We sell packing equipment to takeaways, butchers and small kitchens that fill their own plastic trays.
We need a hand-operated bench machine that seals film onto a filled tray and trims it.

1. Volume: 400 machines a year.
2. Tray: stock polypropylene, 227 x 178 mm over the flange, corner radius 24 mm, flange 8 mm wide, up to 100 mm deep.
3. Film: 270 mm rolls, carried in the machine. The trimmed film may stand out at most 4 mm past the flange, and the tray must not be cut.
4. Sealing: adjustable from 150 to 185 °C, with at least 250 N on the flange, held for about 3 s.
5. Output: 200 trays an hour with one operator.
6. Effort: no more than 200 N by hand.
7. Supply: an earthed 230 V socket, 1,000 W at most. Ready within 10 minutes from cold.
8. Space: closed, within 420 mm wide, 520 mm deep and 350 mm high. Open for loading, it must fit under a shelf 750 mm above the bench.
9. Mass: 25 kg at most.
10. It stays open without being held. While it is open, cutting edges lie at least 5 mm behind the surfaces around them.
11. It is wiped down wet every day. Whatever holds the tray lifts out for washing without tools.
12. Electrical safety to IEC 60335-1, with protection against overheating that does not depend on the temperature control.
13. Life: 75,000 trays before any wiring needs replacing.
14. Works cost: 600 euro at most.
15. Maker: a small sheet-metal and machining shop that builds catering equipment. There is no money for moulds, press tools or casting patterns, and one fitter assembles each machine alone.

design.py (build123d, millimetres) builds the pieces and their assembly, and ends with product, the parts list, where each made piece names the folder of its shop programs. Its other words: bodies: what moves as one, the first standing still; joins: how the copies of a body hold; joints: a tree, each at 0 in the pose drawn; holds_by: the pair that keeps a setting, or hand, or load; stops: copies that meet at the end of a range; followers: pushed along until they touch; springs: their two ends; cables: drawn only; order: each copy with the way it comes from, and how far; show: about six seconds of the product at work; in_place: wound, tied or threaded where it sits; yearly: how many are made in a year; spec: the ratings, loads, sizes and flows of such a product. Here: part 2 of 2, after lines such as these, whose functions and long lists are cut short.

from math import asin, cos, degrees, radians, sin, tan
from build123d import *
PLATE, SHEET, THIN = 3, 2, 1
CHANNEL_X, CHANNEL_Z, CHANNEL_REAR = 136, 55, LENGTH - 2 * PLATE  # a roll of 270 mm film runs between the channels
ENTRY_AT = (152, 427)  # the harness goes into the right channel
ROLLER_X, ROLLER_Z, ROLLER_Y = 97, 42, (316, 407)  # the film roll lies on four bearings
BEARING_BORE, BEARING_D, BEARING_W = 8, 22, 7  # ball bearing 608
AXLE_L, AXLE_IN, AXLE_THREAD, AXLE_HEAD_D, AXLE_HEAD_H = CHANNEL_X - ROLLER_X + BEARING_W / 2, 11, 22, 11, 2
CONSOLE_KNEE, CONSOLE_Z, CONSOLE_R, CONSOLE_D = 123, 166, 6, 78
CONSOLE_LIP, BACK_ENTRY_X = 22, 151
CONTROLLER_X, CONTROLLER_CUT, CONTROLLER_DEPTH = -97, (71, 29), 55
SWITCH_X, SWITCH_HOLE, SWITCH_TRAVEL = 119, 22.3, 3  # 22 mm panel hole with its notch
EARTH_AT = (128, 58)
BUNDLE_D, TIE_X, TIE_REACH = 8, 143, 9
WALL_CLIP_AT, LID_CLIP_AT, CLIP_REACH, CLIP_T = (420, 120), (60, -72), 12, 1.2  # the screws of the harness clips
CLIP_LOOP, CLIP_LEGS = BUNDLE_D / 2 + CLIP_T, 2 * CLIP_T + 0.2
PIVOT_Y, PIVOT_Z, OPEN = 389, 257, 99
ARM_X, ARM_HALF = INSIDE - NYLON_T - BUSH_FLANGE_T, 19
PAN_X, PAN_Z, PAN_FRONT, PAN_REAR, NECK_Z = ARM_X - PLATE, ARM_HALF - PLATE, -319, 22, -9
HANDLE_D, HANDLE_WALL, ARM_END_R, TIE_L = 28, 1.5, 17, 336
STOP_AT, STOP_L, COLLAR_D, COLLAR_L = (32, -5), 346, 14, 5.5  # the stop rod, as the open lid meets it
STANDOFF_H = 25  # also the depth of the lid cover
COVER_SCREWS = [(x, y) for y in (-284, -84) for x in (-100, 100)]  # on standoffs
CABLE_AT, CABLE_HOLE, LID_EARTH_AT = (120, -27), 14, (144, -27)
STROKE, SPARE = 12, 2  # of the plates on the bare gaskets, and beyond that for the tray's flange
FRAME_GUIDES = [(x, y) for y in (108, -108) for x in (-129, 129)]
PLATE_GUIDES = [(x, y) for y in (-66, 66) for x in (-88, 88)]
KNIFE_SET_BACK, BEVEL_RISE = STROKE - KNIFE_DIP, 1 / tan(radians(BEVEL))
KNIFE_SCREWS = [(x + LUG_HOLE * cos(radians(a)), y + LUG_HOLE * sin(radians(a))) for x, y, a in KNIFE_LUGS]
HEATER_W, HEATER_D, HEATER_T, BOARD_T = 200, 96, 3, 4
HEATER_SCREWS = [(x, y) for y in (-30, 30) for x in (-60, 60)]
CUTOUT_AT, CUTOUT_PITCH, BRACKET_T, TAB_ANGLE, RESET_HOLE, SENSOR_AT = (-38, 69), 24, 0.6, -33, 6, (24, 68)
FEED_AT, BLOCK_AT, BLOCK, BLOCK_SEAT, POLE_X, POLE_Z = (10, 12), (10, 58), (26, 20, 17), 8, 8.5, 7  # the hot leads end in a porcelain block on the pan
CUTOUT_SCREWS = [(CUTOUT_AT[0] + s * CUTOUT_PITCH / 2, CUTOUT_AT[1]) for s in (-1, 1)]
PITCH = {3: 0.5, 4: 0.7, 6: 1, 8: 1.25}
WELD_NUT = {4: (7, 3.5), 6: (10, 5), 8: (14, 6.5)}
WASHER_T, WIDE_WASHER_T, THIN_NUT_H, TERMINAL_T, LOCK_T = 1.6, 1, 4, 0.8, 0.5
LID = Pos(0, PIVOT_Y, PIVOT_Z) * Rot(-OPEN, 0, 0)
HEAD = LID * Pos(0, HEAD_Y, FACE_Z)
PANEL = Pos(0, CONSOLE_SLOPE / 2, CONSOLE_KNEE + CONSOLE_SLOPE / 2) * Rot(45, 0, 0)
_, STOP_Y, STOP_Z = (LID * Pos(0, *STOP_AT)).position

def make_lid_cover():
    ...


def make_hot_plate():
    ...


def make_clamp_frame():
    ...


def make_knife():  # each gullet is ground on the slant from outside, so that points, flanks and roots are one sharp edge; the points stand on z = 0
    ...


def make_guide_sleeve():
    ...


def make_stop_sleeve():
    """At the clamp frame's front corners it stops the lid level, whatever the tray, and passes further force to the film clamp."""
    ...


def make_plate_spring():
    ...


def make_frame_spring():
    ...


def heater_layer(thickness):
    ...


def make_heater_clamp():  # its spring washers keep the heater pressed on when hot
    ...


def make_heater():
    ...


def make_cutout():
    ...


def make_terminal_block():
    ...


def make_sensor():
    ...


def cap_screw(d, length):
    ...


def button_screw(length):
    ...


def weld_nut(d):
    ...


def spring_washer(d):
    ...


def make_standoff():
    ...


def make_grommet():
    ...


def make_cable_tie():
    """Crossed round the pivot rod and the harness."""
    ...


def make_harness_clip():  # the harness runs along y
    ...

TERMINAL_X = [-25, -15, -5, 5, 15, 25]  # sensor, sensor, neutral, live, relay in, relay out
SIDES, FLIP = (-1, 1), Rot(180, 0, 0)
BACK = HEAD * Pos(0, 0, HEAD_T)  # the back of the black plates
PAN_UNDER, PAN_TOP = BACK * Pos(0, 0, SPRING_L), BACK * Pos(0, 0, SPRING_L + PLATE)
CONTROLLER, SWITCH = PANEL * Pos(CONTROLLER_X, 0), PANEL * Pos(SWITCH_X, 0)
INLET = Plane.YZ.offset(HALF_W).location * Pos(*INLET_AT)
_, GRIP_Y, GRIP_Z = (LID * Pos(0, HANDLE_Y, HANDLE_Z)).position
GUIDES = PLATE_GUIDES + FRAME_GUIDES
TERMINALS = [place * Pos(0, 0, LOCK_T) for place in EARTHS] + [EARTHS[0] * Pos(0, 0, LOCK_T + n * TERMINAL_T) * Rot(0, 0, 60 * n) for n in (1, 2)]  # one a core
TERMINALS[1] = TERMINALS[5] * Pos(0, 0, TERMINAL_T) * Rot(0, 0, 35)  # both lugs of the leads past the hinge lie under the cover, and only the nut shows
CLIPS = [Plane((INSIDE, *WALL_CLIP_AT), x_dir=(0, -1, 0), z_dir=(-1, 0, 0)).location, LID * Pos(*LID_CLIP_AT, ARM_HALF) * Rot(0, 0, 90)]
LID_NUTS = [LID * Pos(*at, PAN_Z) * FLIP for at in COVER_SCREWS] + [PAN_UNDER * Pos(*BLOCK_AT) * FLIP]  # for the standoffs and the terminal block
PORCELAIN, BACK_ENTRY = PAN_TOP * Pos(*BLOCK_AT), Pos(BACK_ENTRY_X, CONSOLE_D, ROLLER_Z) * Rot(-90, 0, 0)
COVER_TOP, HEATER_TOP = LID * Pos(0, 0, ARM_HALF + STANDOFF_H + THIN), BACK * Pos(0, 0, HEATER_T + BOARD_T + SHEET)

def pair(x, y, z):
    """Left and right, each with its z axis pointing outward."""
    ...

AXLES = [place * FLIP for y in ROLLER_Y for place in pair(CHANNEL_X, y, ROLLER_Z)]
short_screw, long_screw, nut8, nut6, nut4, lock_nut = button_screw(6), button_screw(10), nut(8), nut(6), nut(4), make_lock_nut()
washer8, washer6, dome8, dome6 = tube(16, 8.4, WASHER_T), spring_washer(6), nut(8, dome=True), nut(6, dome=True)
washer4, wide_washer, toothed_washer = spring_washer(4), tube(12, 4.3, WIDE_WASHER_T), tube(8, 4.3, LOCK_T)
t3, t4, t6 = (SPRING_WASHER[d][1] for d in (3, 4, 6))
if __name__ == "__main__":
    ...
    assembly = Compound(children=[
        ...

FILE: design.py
        *[place * washer6 for place in pair(ARM_X, GRIP_Y, GRIP_Z)],  # Washer
        *[place * dome6 for place in pair(ARM_X + t6, GRIP_Y, GRIP_Z)],  # Dome nut
        *[place * make_grommet() for place in (LID * Pos(*CABLE_AT, ARM_HALF), PAN_TOP * Pos(*FEED_AT), Pos(*ENTRY_AT, CHANNEL_Z), BACK_ENTRY)],  # Grommet

        *[LID * Pos(*at, ARM_HALF) * make_standoff() for at in COVER_SCREWS],  # Standoff
        LID * make_lid_cover(),  # Lid cover-1
        *[COVER_TOP * Pos(*at) * toothed_washer for at in COVER_SCREWS],  # Cover washer
        *[COVER_TOP * Pos(*at, LOCK_T) * short_screw for at in COVER_SCREWS],  # Cover screw
        HEAD * Pos(0, 0, KNIFE_SET_BACK) * make_knife(),  # Knife-1
        *[PAN_TOP * Pos(*at) * weld_nut(4) for at in KNIFE_SCREWS],  # Knife weld nut
        *[PAN_UNDER * Pos(*at, -THIN) * FLIP * washer4 for at in KNIFE_SCREWS],  # Knife washer
        *[PAN_UNDER * Pos(*at, -THIN - t4) * FLIP * long_screw for at in KNIFE_SCREWS],  # Knife screw
        PORCELAIN * make_terminal_block(),  # Terminal block-1
        PORCELAIN * Pos(0, 0, BLOCK_SEAT) * button_screw(16),  # Block screw-1
        *[place * washer4 for place in LID_NUTS],  # Lid washer
        *[place * Pos(0, 0, t4) * nut4 for place in LID_NUTS],  # Lid nut
        HEAD * make_hot_plate(),  # Hot plate-1
        HEAD * make_clamp_frame(),  # Clamp frame-1
        *[BACK * Pos(*at) * make_guide_sleeve() for at in GUIDES[:-2]],  # Guide sleeve
        *[BACK * Pos(*at) * make_stop_sleeve() for at in GUIDES[-2:]],  # Stop sleeve
        *[PAN_TOP * Pos(*at) * wide_washer for at in GUIDES],  # Guide washer
        *[PAN_TOP * Pos(*at, WIDE_WASHER_T) * washer4 for at in GUIDES],  # Guide lock washer
        *[PAN_TOP * Pos(*at, WIDE_WASHER_T + t4) * cap_screw(4, 45) for at in GUIDES],  # Guide screw
        *[BACK * Pos(*at) * make_plate_spring() for at in PLATE_GUIDES],  # Plate spring
        *[BACK * Pos(*at) * make_frame_spring() for at in FRAME_GUIDES],  # Frame spring
        BACK * make_heater(),  # Heater-1
        BACK * Pos(0, 0, HEATER_T) * heater_layer(BOARD_T),  # Insulation-1
        BACK * Pos(0, 0, HEATER_T + BOARD_T) * make_heater_clamp(),  # Heater clamp-1
        *[HEATER_TOP * Pos(*at) * washer4 for at in HEATER_SCREWS],  # Heater washer
        *[HEATER_TOP * Pos(*at, t4) * cap_screw(4, 16) for at in HEATER_SCREWS],  # Heater screw
        BACK * Pos(*CUTOUT_AT) * make_cutout(),  # Thermal cut-out-1
        *[BACK * Pos(*at, BRACKET_T) * spring_washer(3) for at in CUTOUT_SCREWS],  # Cut-out washer
        *[BACK * Pos(*at, BRACKET_T + t3) * cap_screw(3, 6) for at in CUTOUT_SCREWS],  # Cut-out screw
        BACK * Pos(*SENSOR_AT) * make_sensor(),  # Thermocouple-1
        Pos(TIE_X, PIVOT_Y, PIVOT_Z) * make_cable_tie(),  # Cable tie-1
        *[place * Pos(-CLIP_REACH, 0) * make_harness_clip() for place in CLIPS],  # Harness clip
        *[place * Pos(0, 0, -PLATE) * FLIP * button_screw(12) for place in CLIPS],  # Clip screw
        *[place * Pos(0, 0, CLIP_LEGS) * wide_washer for place in CLIPS],  # Clip washer
        *[place * Pos(0, 0, CLIP_LEGS + WIDE_WASHER_T) * lock_nut for place in CLIPS],  # Clip nut
    ])


def spot(place, *point):
    return list((place * Pos(*point)).position)


def way(place, *direction):
    return list((place * Pos(*direction)).position - place.position)


def via(body, place, point, direction):
    return [body, spot(place, *point), way(place, *direction)]


def copies(name, *numbers):
    return [f"{name}-{n}" for n in numbers]


def put(names, direction=None, travel=30):
    return {"put": names, "from": direction, "travel": travel} if direction else {"put": names}


def each_side(name, first=1):
    return [put(copies(name, first + i), [s, 0, 0]) for i, s in enumerate(SIDES)]


def made(name, material="stainless steel 304", finish="stainless steel", **more):
    return {name: {"folder": name.lower().replace(" ", "_"), "material": material, "finish": finish, **more}}


def bought(name, what, finish="stainless steel", material=None, **more):
    return {name: {"bought": what, "finish": finish, **({"material": material} if material else {}), **more}}


def thread(d, start, end, male=True, pitch=None):
    return {"male": male, "d": d, "pitch": pitch or PITCH[d], "from": [0, 0, start], "to": [0, 0, end]}


def bought_weld_nut(name, d, grams):
    return bought(name, f"square weld nut DIN 928 M{d}, stainless", material="stainless steel 304", grams=grams, threads=[thread(d, 0, WELD_NUT[d][1], male=False)])


def bought_spring_washer(name, d, grams):
    return bought(name, f"spring lock washer M{d}, DIN 127 B, stainless", material="stainless steel", grams=grams)


def harness(dx, dv):
    """One core's way from the tie on the pivot rod, through the right channel into the console."""
    x = TIE_X + dx
    return [["frame", [x, PIVOT_Y - TIE_REACH + dv, PIVOT_Z], [0, 0, -1]],
            ["frame", [x, STOP_Y - 12 + dv, STOP_Z], [0, 0, -1]],
            via("frame", CLIPS[0], (-CLIP_REACH - dv, 0, CLIP_LOOP - dx), (0, -1, 0)),
            ["frame", [ENTRY_AT[0] + dx, ENTRY_AT[1] + dv, CHANNEL_Z], [0, 0, -1]],
            ["frame", [ENTRY_AT[0] + dx, ROLLER_Y[1], ROLLER_Z - dv], [0, -1, 0]],
            ["frame", [BACK_ENTRY_X + dx, CONSOLE_D - PLATE, ROLLER_Z - dv], [0, -1, 0]]]


def from_lid(dx, dv):
    """From the clip under the lid cover; the cores slide through the grommet, out of a slack bow."""
    return [*[via("lid", CLIPS[1], (-CLIP_REACH - dx, y, CLIP_LOOP + dv), (0, -1, 0)) for y in (10, -8)],
            via("lid", LID, (CABLE_AT[0] + dx, CABLE_AT[1] - 20, ARM_HALF + 17 + dv), (0, 1, 0)),
            via("lid", LID, (CABLE_AT[0] + dx, CABLE_AT[1] + dv, PAN_Z + 1), (0, 0, -1)),
            via("lid", LID, (TIE_X + dx - 9, -20 + 0.8 * dv, -3 + 0.8 * dv), (0.6, 0.7, -0.5)), *harness(dx, dv)]


def feed(dx, dy):
    """From the hot plate in a bow that takes up its stroke, and up through the pan."""
    x, y = FEED_AT[0] + dx, FEED_AT[1] + dy
    return [via("plate", BACK, (x, y + 22, 15), (0, -1, 0)), via("lid", PAN_TOP, (x, y, -1), (0, 0, 1)), via("lid", PAN_TOP, (x + 2 * dx, y + 12, 14), (dx, 3, 0))]


def pole(side, end):
    return via("lid", PORCELAIN, (side * POLE_X, end * (BLOCK[1] / 2 - 3), POLE_Z), (0, 1, 0))


def terminal(n, out=False):
    return via("frame", CONTROLLER, (TERMINAL_X[n], 0, -CONTROLLER_DEPTH - 4), (0, 0, -1 if out else 1))


def wire(finish, d, *through):
    return {"d": d, "finish": finish, "through": list(through)}


def under_console(y):
    return [["frame", [110, y, 46], [-1, 0, 0.2]], ["frame", [-30, y + 4, 70], [-1, 0, 0.4]]]


def earth(body, n, out=True):
    return via(body, TERMINALS[n - 1], (12, 0, 1.6), (1 if out else -1, 0, 0))


def to_clip(n, aside):
    """An earth lead's way from its lug on the lid to the clip; this length never moves."""
    return [earth("lid", n), via("lid", LID, (110, -62 - aside, ARM_HALF + 22), (-1, 0, 0)), via("lid", LID, (40 + aside, -66 - aside / 2, ARM_HALF + 12), (-0.5, -1, -0.3))]


EARTH_WIRE, HOT_EARTH_WIRE = "green silicone", "green glass fabric"  # green and yellow
PROFILE = "extruded silicone sealing profile for a 4 mm groove, 7 mm head, ribbed foot, food grade, cut to length"
TOOTHED = {"what": "toothed lock washer DIN 6798 A, M4, stainless", "material": "stainless steel", "grams": 0.15}
WIDE = {"what": "large washer ISO7093 M4, 12 x 1, stainless", "material": "stainless steel", "grams": 0.8}
CONTROLLER_UNIT = "panel temperature controller 76 x 34, 230 V, type J input, relay output 8 A"
SWITCH_UNIT = "flush latching push-button for a 22 mm hole, sealed to IP65, 250 V 10 A, snap-on contact block"
FOOT_UNIT = "rubber foot 38 x 25, screw hole M6, 36 kg"

LID_UP, LID_DOWN, LID_OUT = way(LID, 0, 0, 1), way(LID, 0, 0, -1), way(LID, 0, -1, 0)
PANEL_OUT, CUTOUT = way(PANEL, 0, 0, 1), BACK * Pos(*CUTOUT_AT) * Rot(0, 0, TAB_ANGLE)
FOUR, FIVE, SIX = (range(1, n + 1) for n in (4, 5, 6))
CONTROLLER_PARTS = ["Controller-1", "Controller display-1"]


def guides(*numbers):
    return [copy for name in ("Guide washer", "Guide lock washer", "Guide screw") for copy in copies(name, *numbers)]


def through_hatch(name, x, *path):
    """Up through the hatch, and across to its place at x in the console."""
    return {"put": [name], "path": [*path, [-x, 0, 0], [0, 0, -130]]}


product = {
    "name": "Manual tray sealer",
    "yearly": 400,
    "pieces": {
        **made("Floor"), **made("Left wall"), **made("Right wall"), **made("Left channel"), **made("Right channel"),
        **made("Console"), **made("Console back"), **made("Hatch cover"), **made("Lid pan"), **made("Lid arm"), **made("Lid cover"), **made("Heater clamp"),
        **made("Handle"), **made("Film guide"),
        **made("Roller axle", "stainless steel 303", threads=[thread(8, -AXLE_IN, AXLE_THREAD - AXLE_IN)]),
        **made("Pivot rod", "stainless steel 303"), **made("Stop collar", "stainless steel 303"), **made("Guide sleeve", "stainless steel 303"),
        **made("Stop sleeve", "stainless steel 303"), **made("Handle plug", "stainless steel 303"), **made("Pivot bush", "phosphor bronze", "bronze"),
        **made("Die", "aluminium 6061-T6", "aluminium"),
        **made("Hot plate", "aluminium 6061-T6", "black paint"), **made("Clamp frame", "aluminium 6061-T6", "black paint"),  # the black is baked PTFE
        **made("Knife", "stainless steel 420"),

        **made("Plate spring", "stainless spring steel 301"), **made("Frame spring", "stainless spring steel 301"),
        **bought("Inner gasket", f"{PROFILE}, 55 Shore A", "#f3efdc rubber", "silicone", grams=48),
        **bought("Outer gasket", f"{PROFILE}, 30 Shore A", "#e8e8e6 rubber", "silicone", grams=54),  # soft, so that the light clamp holds the film all round
        **bought("Back screw", "ISO7380 M4x12"), **bought("Cover screw", "ISO7380 M4x6"), **bought("Knife screw", "ISO7380 M4x10"), **bought("Lid nut", "ISO4032 M4"),
        **bought("Earth screw", "ISO7380 M4x12"), **bought("Bonding screw", "ISO7380 M4x8"), **bought("Earth nut", "ISO4032 M4"), **bought("Block screw", "ISO7380 M4x16"),
        **bought("Wall screw", "ISO4762 M4x8"), **bought("Wall nut", "DIN1587 M4"), **bought("Die stud", "ISO4762 M4x10"), **bought("Stud nut", "ISO10511 M4"),
        **bought("Foot screw", "ISO4762 M6x16"), **bought("Inlet screw", "ISO10642 M3x6"), **bought("Guide screw", "ISO4762 M4x45"),
        **bought("Heater screw", "ISO4762 M4x16"), **bought("Cut-out screw", "ISO4762 M3x6"), **bought("Axle nut", "ISO4032 M8"),
        **bought("Pivot washer", "ISO7089 M8"), **bought("Pivot nut", "ISO4035 M8"), **bought("Pivot dome nut", "DIN1587 M8"), **bought("Tie rod", f"ROD M6x{TIE_L}"),
        **bought("Stop rod", f"ROD M6x{STOP_L}"), **bought("Stop nut", "ISO4032 M6"), **bought("Dome nut", "DIN1587 M6"),
        **bought("Bearing inner ring", "BEARING 608"), **bought("Bearing outer ring", "BEARING 608"),  # the stainless, sealed kind
        **bought("Bearing clip", "DIN6799 6"), **bought("Guide washer", **WIDE), **bought("Clip washer", **WIDE),
        **bought("Lock washer", **TOOTHED), **bought("Back washer", **TOOTHED), **bought("Cover washer", **TOOTHED), **bought("Wall washer", **TOOTHED),
        **bought_spring_washer("Washer", 6, 0.8), **bought_spring_washer("Cut-out washer", 3, 0.1), **bought_spring_washer("Earth washer", 4, 0.2),
        **bought_spring_washer("Knife washer", 4, 0.2), **bought_weld_nut("Knife weld nut", 4, 1),
        **bought_spring_washer("Guide lock washer", 4, 0.2), **bought_spring_washer("Heater washer", 4, 0.2), **bought_spring_washer("Lid washer", 4, 0.2),
        **bought_weld_nut("Back weld nut", 4, 1), **bought_weld_nut("Foot weld nut", 6, 2.8), **bought_weld_nut("Axle weld nut", 8, 7.5),
        **bought("Disc spring", "disc spring DIN 2093 A, 16 x 8.2 x 0.9, 1010 N, stainless", material="stainless spring steel 301", grams=1.05),
        **bought("Friction washer", "plastic washer M8, 8.4 x 16 x 1, thin, nylon", "white plastic", "pa6", grams=0.17),
        **bought("Standoff", f"male-female hexagon standoff M4 x {STANDOFF_H} + 8, 7 across flats, brass", "nickel", "brass", grams=9,
                 threads=[thread(4, -1.05, -8), thread(4, STANDOFF_H, STANDOFF_H - 8, male=False)]),
        **bought("Foot", FOOT_UNIT, "black rubber", "rubber", grams=27), **bought("Foot washer", FOOT_UNIT, "zinc steel", "zinc steel", grams=1),
        **bought("Grommet", "silicone grommet for a 14 mm hole, 14 x 11, 3 mm panel", "black rubber", "silicone", grams=1, flexible=True),
        **bought("Cable tie", "nylon cable tie, 2.5 wide, heat-stabilised", "white plastic", "pa66", grams=0.3, flexible=True),
        **bought("Harness clip", "nylon P-clip 8 mm, 10 wide, M4, white", "white plastic", "pa6", grams=0.75, flexible=True),
        **bought("Clip screw", "ISO7380 M4x12"), **bought("Clip nut", "ISO10511 M4"),
        **bought("Earth terminal", "high-temperature ring terminal 0.5 to 1 mm2, M4, nickel, 500 C", "nickel", "nickel", grams=0.6),
        **bought("Terminal block", "porcelain terminal block, 2 poles, 2.5 mm2, 450 V, 24 A, 350 C", "white ceramic", "steatite ceramic", grams=22),
        **bought("Mains inlet", "IEC appliance inlet C14, 10 A, with fuse, screwed, 6.3 mm tabs", "black plastic", "pa6", grams=18),
        **bought("Controller", CONTROLLER_UNIT, "black plastic", "abs", grams=150), **bought("Controller display", CONTROLLER_UNIT, "red, lit", "acrylic", grams=1),
        **bought("Controller clamp", CONTROLLER_UNIT, "grey plastic", "abs", grams=6),
        **bought("Switch head", SWITCH_UNIT, "chrome", "pa6", grams=12, threads=[thread(22, -2, -16, pitch=1.5)]),
        **bought("Switch nut", SWITCH_UNIT, "grey plastic", "pa6", grams=2.5, threads=[thread(22, -2, -6.87, False, 1.5)]),
        **bought("Switch button", SWITCH_UNIT, "black plastic", "pa6", grams=2), **bought("Switch contacts", SWITCH_UNIT, "grey plastic", "pa6", grams=20),
        **bought("Heater", "flat mica heater 230 V 800 W, 200 x 96, steel sheath, glass-braided nickel leads for 450 C", material="stainless steel", grams=240),
        **bought("Insulation", "rigid mica insulating board 200 x 96 x 4, 500 C", "white ceramic", "mica", grams=165),
        **bought("Thermal cut-out", "ceramic bimetal thermal cut-out with manual reset, 230 C, 10 A, flat tabs", "white ceramic", "steatite ceramic", grams=8),
        **bought("Thermocouple", "screw-in thermocouple type J, M4, two-core glass-braided lead of 0.08 mm strands", material="stainless steel", grams=3, threads=[thread(4, 0, -6)]),
    },
    "bodies": {
        "frame": [],
        "lid": ["Lid pan-1", "Lid cover-1", "Handle-1", "Tie rod-1", "Knife-1", "Harness clip-2", "Clip screw-2", "Clip washer-2", "Clip nut-2", "Terminal block-1", "Block screw-1",
                *copies("Earth terminal", 2, 3, 6, 7), *copies("Lock washer", 2, 3, 6, 7), *copies("Earth washer", 2, 3), *copies("Earth screw", 2, 3), *copies("Earth nut", 2, 3),
                *[copy for name in ("Lid arm", "Pivot bush", "Handle plug", "Grommet") for copy in copies(name, 1, 2)],
                *[copy for name in ("Standoff", "Cover washer", "Cover screw", "Plate spring", "Frame spring") for copy in copies(name, *FOUR)],
                *[copy for name in ("Knife weld nut", "Knife washer", "Knife screw") for copy in copies(name, *SIX)],
                *copies("Washer", 3, 4), *copies("Dome nut", 3, 4), *copies("Lid washer", *FIVE), *copies("Lid nut", *FIVE)],
        "plate": ["Hot plate-1", "Heater-1", "Insulation-1", "Heater clamp-1", "Thermal cut-out-1", "Thermocouple-1",
                  "Lock washer-4", "Earth terminal-4", "Earth washer-4", "Bonding screw-1", *copies("Guide sleeve", *FOUR), *guides(*FOUR),
                  *copies("Heater washer", *FOUR), *copies("Heater screw", *FOUR), *copies("Cut-out washer", 1, 2), *copies("Cut-out screw", 1, 2)],
        "clamp": ["Clamp frame-1", "Lock washer-5", "Earth terminal-5", "Earth washer-5", "Bonding screw-2",
                  *copies("Guide sleeve", 5, 6), *copies("Stop sleeve", 1, 2), *guides(5, 6, 7, 8)],
        "button": ["Switch button-1"],
        "film guide": ["Film guide-1"],
        **{f"roller {n}": copies("Bearing outer ring", n) for n in FOUR},
    },
    "joins": [
        *[[a, b, "weld"] for side in ("Left", "Right") for a, b in (  # TIG, stitched
            (f"{side} wall-1", "Floor-1"), (f"{side} channel-1", "Floor-1"), (f"{side} channel-1", f"{side} wall-1"))],
        *[[a, b, "weld"] for a in ("Console-1", "Console back-1") for b in ("Floor-1", "Left wall-1", "Right wall-1")],  # TIG, unbroken round the wiring
        ["Console back-1", "Console-1", "weld"],
        *[[arm, "Lid pan-1", "weld"] for arm in copies("Lid arm", 1, 2)],
        *[[f"Foot weld nut-{n}", "Floor-1", "weld"] for n in FOUR],  # the nuts are projection welded
        *[[f"Back weld nut-{n}", "Floor-1", "weld"] for n in FOUR],
        *[[f"Knife weld nut-{n}", "Lid pan-1", "weld"] for n in SIX],
        *[[f"Axle weld nut-{n}", f"{side} channel-1", "weld"] for n, side in zip(FOUR, ("Left", "Right") * 2)],
        *[[f"Pivot bush-{n}", f"Lid arm-{n}", "press"] for n in (1, 2)],
        *[[f"Bearing inner ring-{n}", f"Roller axle-{n}", "press"] for n in FOUR],
        ["Inner gasket-1", "Die-1", "press"], ["Outer gasket-1", "Die-1", "press"],
        ["Die-1", "Left wall-1", "rests"], ["Die-1", "Right wall-1", "rests"],  # it lifts off its studs, for a die with other compartments
        ["Cable tie-1", "Pivot rod-1", "tie"],
        ["Controller clamp-1", "Controller-1", "snap"], ["Switch contacts-1", "Switch head-1", "snap"],
    ],
    "joints": [
        {"name": "lid", "type": "hinge", "on": "frame", "moves": "lid", "at": [0, PIVOT_Y, PIVOT_Z], "axis": [1, 0, 0], "range": [0, OPEN],
         "holds_by": "hand"},  # open, it stays by itself, 9 degrees past centre and braked with 2.8 N m; from 20 degrees on the hand carries it
        # each plate also rocks up to 3 degrees in the play of its guides, and so lies flat on its gasket before the knife pierces the film
        *[{"name": body, "type": "slide", "on": "lid", "moves": body, "at": spot(PAN_UNDER, 0, 0, 0), "axis": LID_UP, "range": [0, travel]}
          for body, travel in (("plate", STROKE + SPARE), ("clamp", STROKE))],
        {"name": "switch", "type": "slide", "on": "frame", "moves": "button", "at": spot(SWITCH, 0, 0, 0), "axis": PANEL_OUT, "range": [0, SWITCH_TRAVEL]},  # 0 is on
        {"name": "film guide", "type": "hinge", "on": "frame", "moves": "film guide", "at": [0, STOP_Y, STOP_Z], "axis": [1, 0, 0]},
        *[{"name": f"roller {n}", "type": "hinge", "on": "frame", "moves": f"roller {n}", "at": spot(place, 0, 0, AXLE_L - BEARING_W / 2), "axis": [1, 0, 0]}
          for n, place in zip(FOUR, AXLES)],
    ],
    "stops": [
        {"joint": "lid", "at": 0, "between": ["Lid arm-1", "Stop collar-1"]},
        {"joint": "lid", "at": OPEN, "between": ["Clamp frame-1", "Outer gasket-1"]},  # with the stop sleeves against the pan
        *[{"joint": "switch", "at": at, "between": ["Switch button-1", "Switch head-1"]} for at in (0, SWITCH_TRAVEL)],
        *[{"joint": joint, "at": at, "between": [copy, "Lid pan-1"]} for joint, at, copy in (
            ("plate", 0, "Guide washer-1"), ("plate", STROKE + SPARE, "Guide sleeve-1"), ("clamp", 0, "Guide washer-5"), ("clamp", STROKE, "Stop sleeve-1"))],
    ],
    "followers": [{"joint": "plate", "between": ["Hot plate-1", "Inner gasket-1"], "toward": -1},
                  {"joint": "clamp", "between": ["Clamp frame-1", "Outer gasket-1"], "toward": -1}],
    "springs": [{"copy": f"{name}-{n}", "from": [body, spot(BACK, *at, 0)], "to": ["lid", spot(PAN_UNDER, *at, 0)]}
                for name, body, places in (("Plate spring", "plate", PLATE_GUIDES), ("Frame spring", "clamp", FRAME_GUIDES)) for n, at in zip(FOUR, places)],
    "cables": [  # mains and earth cores of 1 mm2; on the hot plate they are glass-braided nickel, for 450 C
        # the four silicone cores past the hinge bend at every tray: they are extra-fine wire of 0.05 mm strands, with ferrules at the screw terminals
        # live: fused inlet (IEC 60320 C14: the left pin, seen from outside with the earth pin up), switch, controller, its relay, terminal block, cut-out, heater
        wire("brown plastic", 2.4, via("frame", INLET, (-7, 3, -32), (0, 0, -1)), via("frame", SWITCH, (0, -15, -45), (0, 0, 1))),
        wire("brown plastic", 2.4, via("frame", SWITCH, (0, 15, -45), (0, 0, -1)), ["frame", [SWITCH_X - 16, 70, 114], [-1, 0, -0.3]],
             ["frame", [20, 70, 100], [-1, 0, -0.2]], ["frame", [-75, 71, 88], [-1, 0, 0]], terminal(3)),
        wire("brown plastic", 2.4, terminal(3, True), terminal(4)),
        wire("brown silicone", 2.2, pole(-1, 1), *from_lid(2.1, -0.7), *under_console(56), terminal(5)),
        wire("brown glass fabric", 2.2, via("plate", CUTOUT, (-14, 0, 11), (-0.5, 0, 1)), via("plate", BACK, (-42, 52, 15), (1, -1, 0)), *feed(-1.3, 2), pole(-1, -1)),
        wire("white glass fabric", 2.2, via("plate", CUTOUT, (14, 0, 11), (1, 0, 0)), via("plate", BACK, (-5, HEATER_D / 2 + 5, 6), (0, 0, -1))),
        # neutral
        wire("blue glass fabric", 2.2, via("plate", BACK, (5, HEATER_D / 2 + 5, 6), (0, 0, 1)), *feed(1.3, 2), pole(1, -1)),
        wire("blue silicone", 2.2, pole(1, 1), *from_lid(0.5, -2.3), *under_console(60), terminal(2)),
        wire("blue plastic", 2.4, via("frame", INLET, (7, 3, -32), (0, 0, -1)), ["frame", [-60, 60, 78], [-1, 0.1, 0]], terminal(2)),
        # earth: inlet, base, two leads past the hinge, lid, hot plate, clamp frame
        wire(EARTH_WIRE, 2.2, via("frame", INLET, (0, 7, -32), (0, 0, -1)), earth("frame", 1, False)),
        wire(EARTH_WIRE, 2.2, *to_clip(6, 0), *from_lid(0.5, 0.9), earth("frame", 8, False)),
        wire(EARTH_WIRE, 2.2, *to_clip(2, 3), *from_lid(-1.1, -0.7), earth("frame", 9, False)),
        wire(HOT_EARTH_WIRE, 2.2, earth("plate", 4), via("plate", BACK, (34, 58, 13), (-1, -1, 0.3)), *feed(-3, -1), earth("lid", 7, False)),
        wire(HOT_EARTH_WIRE, 2.2, earth("clamp", 5), earth("lid", 3, False)),
        # the sleeve over live, neutral and both earth leads, and the thermocouple's two cores beside it
        wire("#d81e1e rubber", 6.2, *from_lid(0.5, -0.7)),
        *[wire("light grey fabric", 1.4, via("plate", BACK, (SENSOR_AT[0] + dx + 2.3, SENSOR_AT[1], 12), (0, -1, 1)), *feed(6 + dx, -1),
               via("lid", PORCELAIN, (22 + dx, 0, POLE_Z), (0, 1, 0)), *from_lid(dx, dv), *under_console(48 + 2 * dv), terminal(n))
          for n, (dx, dv) in enumerate(((-2.9, 1.3), (-1.8, 2.4)))],
    ],
    "order": [  # the lid is wired before its cover goes on, and the console's parts before they are pushed in
        put(["Floor-1"]), put(copies("Foot weld nut", *FOUR) + copies("Back weld nut", *FOUR), [0, 0, 1]), put(["Console back-1"], [0, 0, 1]),
        put(["Left wall-1"], [-1, 0, 0]), put(["Right wall-1"], [1, 0, 0]),
        *[step for name, s, nuts in (("Left channel", -1, (1, 3)), ("Right channel", 1, (2, 4))) for step in (
            {"group": name, "steps": [put(copies(name, 1)), put(copies("Axle weld nut", *nuts), [s, 0, 0])]},
            {"put": [f"@{name}"], "path": [[-60 * s, 0, 0], [0, 0, 260]]})],
        put(["Console-1"], [0, -1, 0], 100),
        {"put": ["Grommet-3"], "path": [[0, 0, 20], [-40, 0, 0], [0, 60, 0]]}, through_hatch("Grommet-4", BACK_ENTRY_X, [0, -35, 0], [0, 0, 10]),
        put(copies("Foot", *FOUR) + copies("Foot washer", *FOUR), [0, 0, -1]), put(copies("Foot screw", *FOUR), [0, 0, -1], 40),
        *[step for n, s in zip(FOUR, SIDES * 2) for step in (
            {"group": f"roller {n}", "steps": [put(copies("Roller axle", n)), put(copies("Bearing inner ring", n) + copies("Bearing outer ring", n), [s, 0, 0], 55),
                                               put(copies("Bearing clip", n), way(AXLES[n - 1], -1, 0, 0), 15), put(copies("Axle nut", n), [s, 0, 0], 25)]},
            {"put": [f"@roller {n}"], "path": [[-30 * s, 0, 0], [0, 0, 260]]})],
        put(copies("Die stud", 1, 2), [0, 0, 1]), put(copies("Stud nut", 1, 2), [0, 0, -1]),
        put(["Wall washer-1"], [1, 0, 0], 15), put(["Wall screw-1"], [1, 0, 0], 15), put(["Wall washer-2"], [-1, 0, 0]), put(["Wall nut-1"], [-1, 0, 0]),
        put(["Earth screw-1"], [0, 0, -1]),
        *[through_hatch(name, EARTH_AT[0], [0, 0, 14], [0, -15, 0]) for name in ("Lock washer-1", *copies("Earth terminal", 1, 8, 9), "Earth washer-1", "Earth nut-1")],
        put(["Switch head-1", "Switch button-1"], PANEL_OUT),
        through_hatch("Switch nut-1", SWITCH_X, way(PANEL, 0, 0, -20)), through_hatch("Switch contacts-1", SWITCH_X, way(PANEL, 0, 0, -6), [0, 0, -20], [0, -8, 0]),
        through_hatch("Controller clamp-1", CONTROLLER_X, way(PANEL, 0, 0, -18)), put(CONTROLLER_PARTS, PANEL_OUT, 70),
        put(["Mains inlet-1"], [1, 0, 0], 45), put(copies("Inlet screw", 1, 2), [1, 0, 0]),
        {"group": "hot plate", "steps": [
            put(["Hot plate-1"]), *[put(names, LID_UP) for names in (
                ["Heater-1"], ["Insulation-1"], ["Heater clamp-1"], copies("Heater washer", *FOUR), copies("Heater screw", *FOUR),
                ["Thermal cut-out-1", "Thermocouple-1", "Lock washer-4"], ["Earth terminal-4"], copies("Cut-out washer", 1, 2) + ["Earth washer-4"],
                copies("Cut-out screw", 1, 2) + ["Bonding screw-1"])]]},
        {"group": "clamp frame", "steps": [put(["Clamp frame-1"]), *[put([name], LID_UP) for name in ("Lock washer-5", "Earth terminal-5", "Earth washer-5", "Bonding screw-2")]]},
        {"group": "handle", "steps": [put(["Handle-1"]), *each_side("Handle plug")]},
        {"group": "lid", "steps": [
            put(["Lid pan-1"]), put(copies("Knife weld nut", *SIX), LID_UP), *each_side("Lid arm"), *each_side("Pivot bush"), put(copies("Grommet", 1, 2), LID_UP),
            put(copies("Standoff", *FOUR) + copies("Lock washer", 6, 7) + ["Terminal block-1", "Harness clip-2"], LID_UP),
            put(copies("Earth terminal", 6, 7) + ["Clip washer-2"], LID_UP), put(["Earth terminal-2"], LID_UP), put(copies("Earth screw", 2, 3) + ["Block screw-1"], LID_UP),
            put(copies("Lock washer", 2, 3) + ["Clip screw-2"], LID_DOWN, 45), put(["Clip nut-2"], LID_UP), put(["Earth terminal-3"], LID_DOWN, 45),
            put(copies("Lid washer", *FIVE) + copies("Earth washer", 2, 3), LID_DOWN, 45), put(copies("Lid nut", *FIVE) + copies("Earth nut", 2, 3), LID_DOWN, 45),
            put(copies("Guide sleeve", *SIX) + copies("Stop sleeve", 1, 2), LID_DOWN, 50),
            put(copies("Plate spring", *FOUR) + copies("Frame spring", *FOUR), LID_DOWN, 50),
            put(["@hot plate"], LID_DOWN, 50), *[put(copies(name, *FOUR), LID_UP, 50) for name in ("Guide washer", "Guide lock washer", "Guide screw")],
            put(["Knife-1"], LID_DOWN, 60), put(copies("Knife washer", *SIX), LID_DOWN, 50), put(copies("Knife screw", *SIX), LID_DOWN, 50),  # it passes over the hot plate
            put(["@clamp frame"], LID_DOWN, 50), *[put(copies(name, 5, 6, 7, 8), LID_UP, 50) for name in ("Guide washer", "Guide lock washer", "Guide screw")],
            put(["Lid cover-1"], LID_UP), put(copies("Cover washer", *FOUR), LID_UP), put(copies("Cover screw", *FOUR), LID_UP),
            put(["@handle"], LID_OUT, 50), put(["Tie rod-1"], [1, 0, 0], 350), *each_side("Washer", 3), *each_side("Dome nut", 3)]},
        put(["@lid"], LID_OUT, 80), put(copies("Friction washer", 1, 2), [0, -1, 0]), put(["Pivot rod-1"], [1, 0, 0], 370),
        *each_side("Pivot washer"), *each_side("Disc spring"), *each_side("Disc spring", 3), *each_side("Pivot nut"), *each_side("Pivot dome nut"),
        # the pivot's nuts draw the walls in on the lid, and only then the stop rod fixes them
        *[{"put": copies(name, n), "path": [[-50 * s, 0, 0], [0, -200, 0], [0, 0, 60]]} for name in ("Stop collar", "Stop nut") for n, s in zip((1, 2), SIDES)],
        {"put": ["Film guide-1"], "path": [[0, -50, 0], [0, 0, 40]]},
        put(["Stop rod-1"], [1, 0, 0], 360), *each_side("Washer"), *each_side("Dome nut"),
        {"put": ["Cable tie-1"], "in_place": "tied"},
        put(["Clip screw-1"], [1, 0, 0]), *[{"put": [name], "path": [[-40, 0, 0], [0, 60, 0]]} for name in ("Harness clip-1", "Clip washer-1", "Clip nut-1")],
        put(["Hatch cover-1"], [0, 0, -1]), put(copies("Back washer", *FOUR), [0, 0, -1]), put(copies("Back screw", *FOUR), [0, 0, -1]),
        {"group": "die", "steps": [put(["Die-1"]), put(["Inner gasket-1", "Outer gasket-1"], [0, 0, 1])]}, put(["@die"], [0, 0, 1]),
    ],
    "show": [
        {"move": {"switch": SWITCH_TRAVEL}, "seconds": 0.4}, {"move": {"switch": 0}, "seconds": 0.4}, {"light": True, "seconds": 0.4},
        {"move": {"film guide": 720, **{f"roller {n}": -360 for n in FOUR}}, "seconds": 0.8},
        {"move": {"lid": OPEN - 9}, "seconds": 1.3}, {"move": {"lid": OPEN}, "seconds": 0.6}, {"move": {"lid": OPEN}, "seconds": 1}, {"move": {"lid": 0}, "seconds": 1.5},
    ],
    "spec": {"volts": 230, "watts": 800, "hot": {"Heater-1": 220, "Hot plate-1": 185},
             "loads": [{"joint": "lid", "newtons": 178}], "grams": 21000},
}
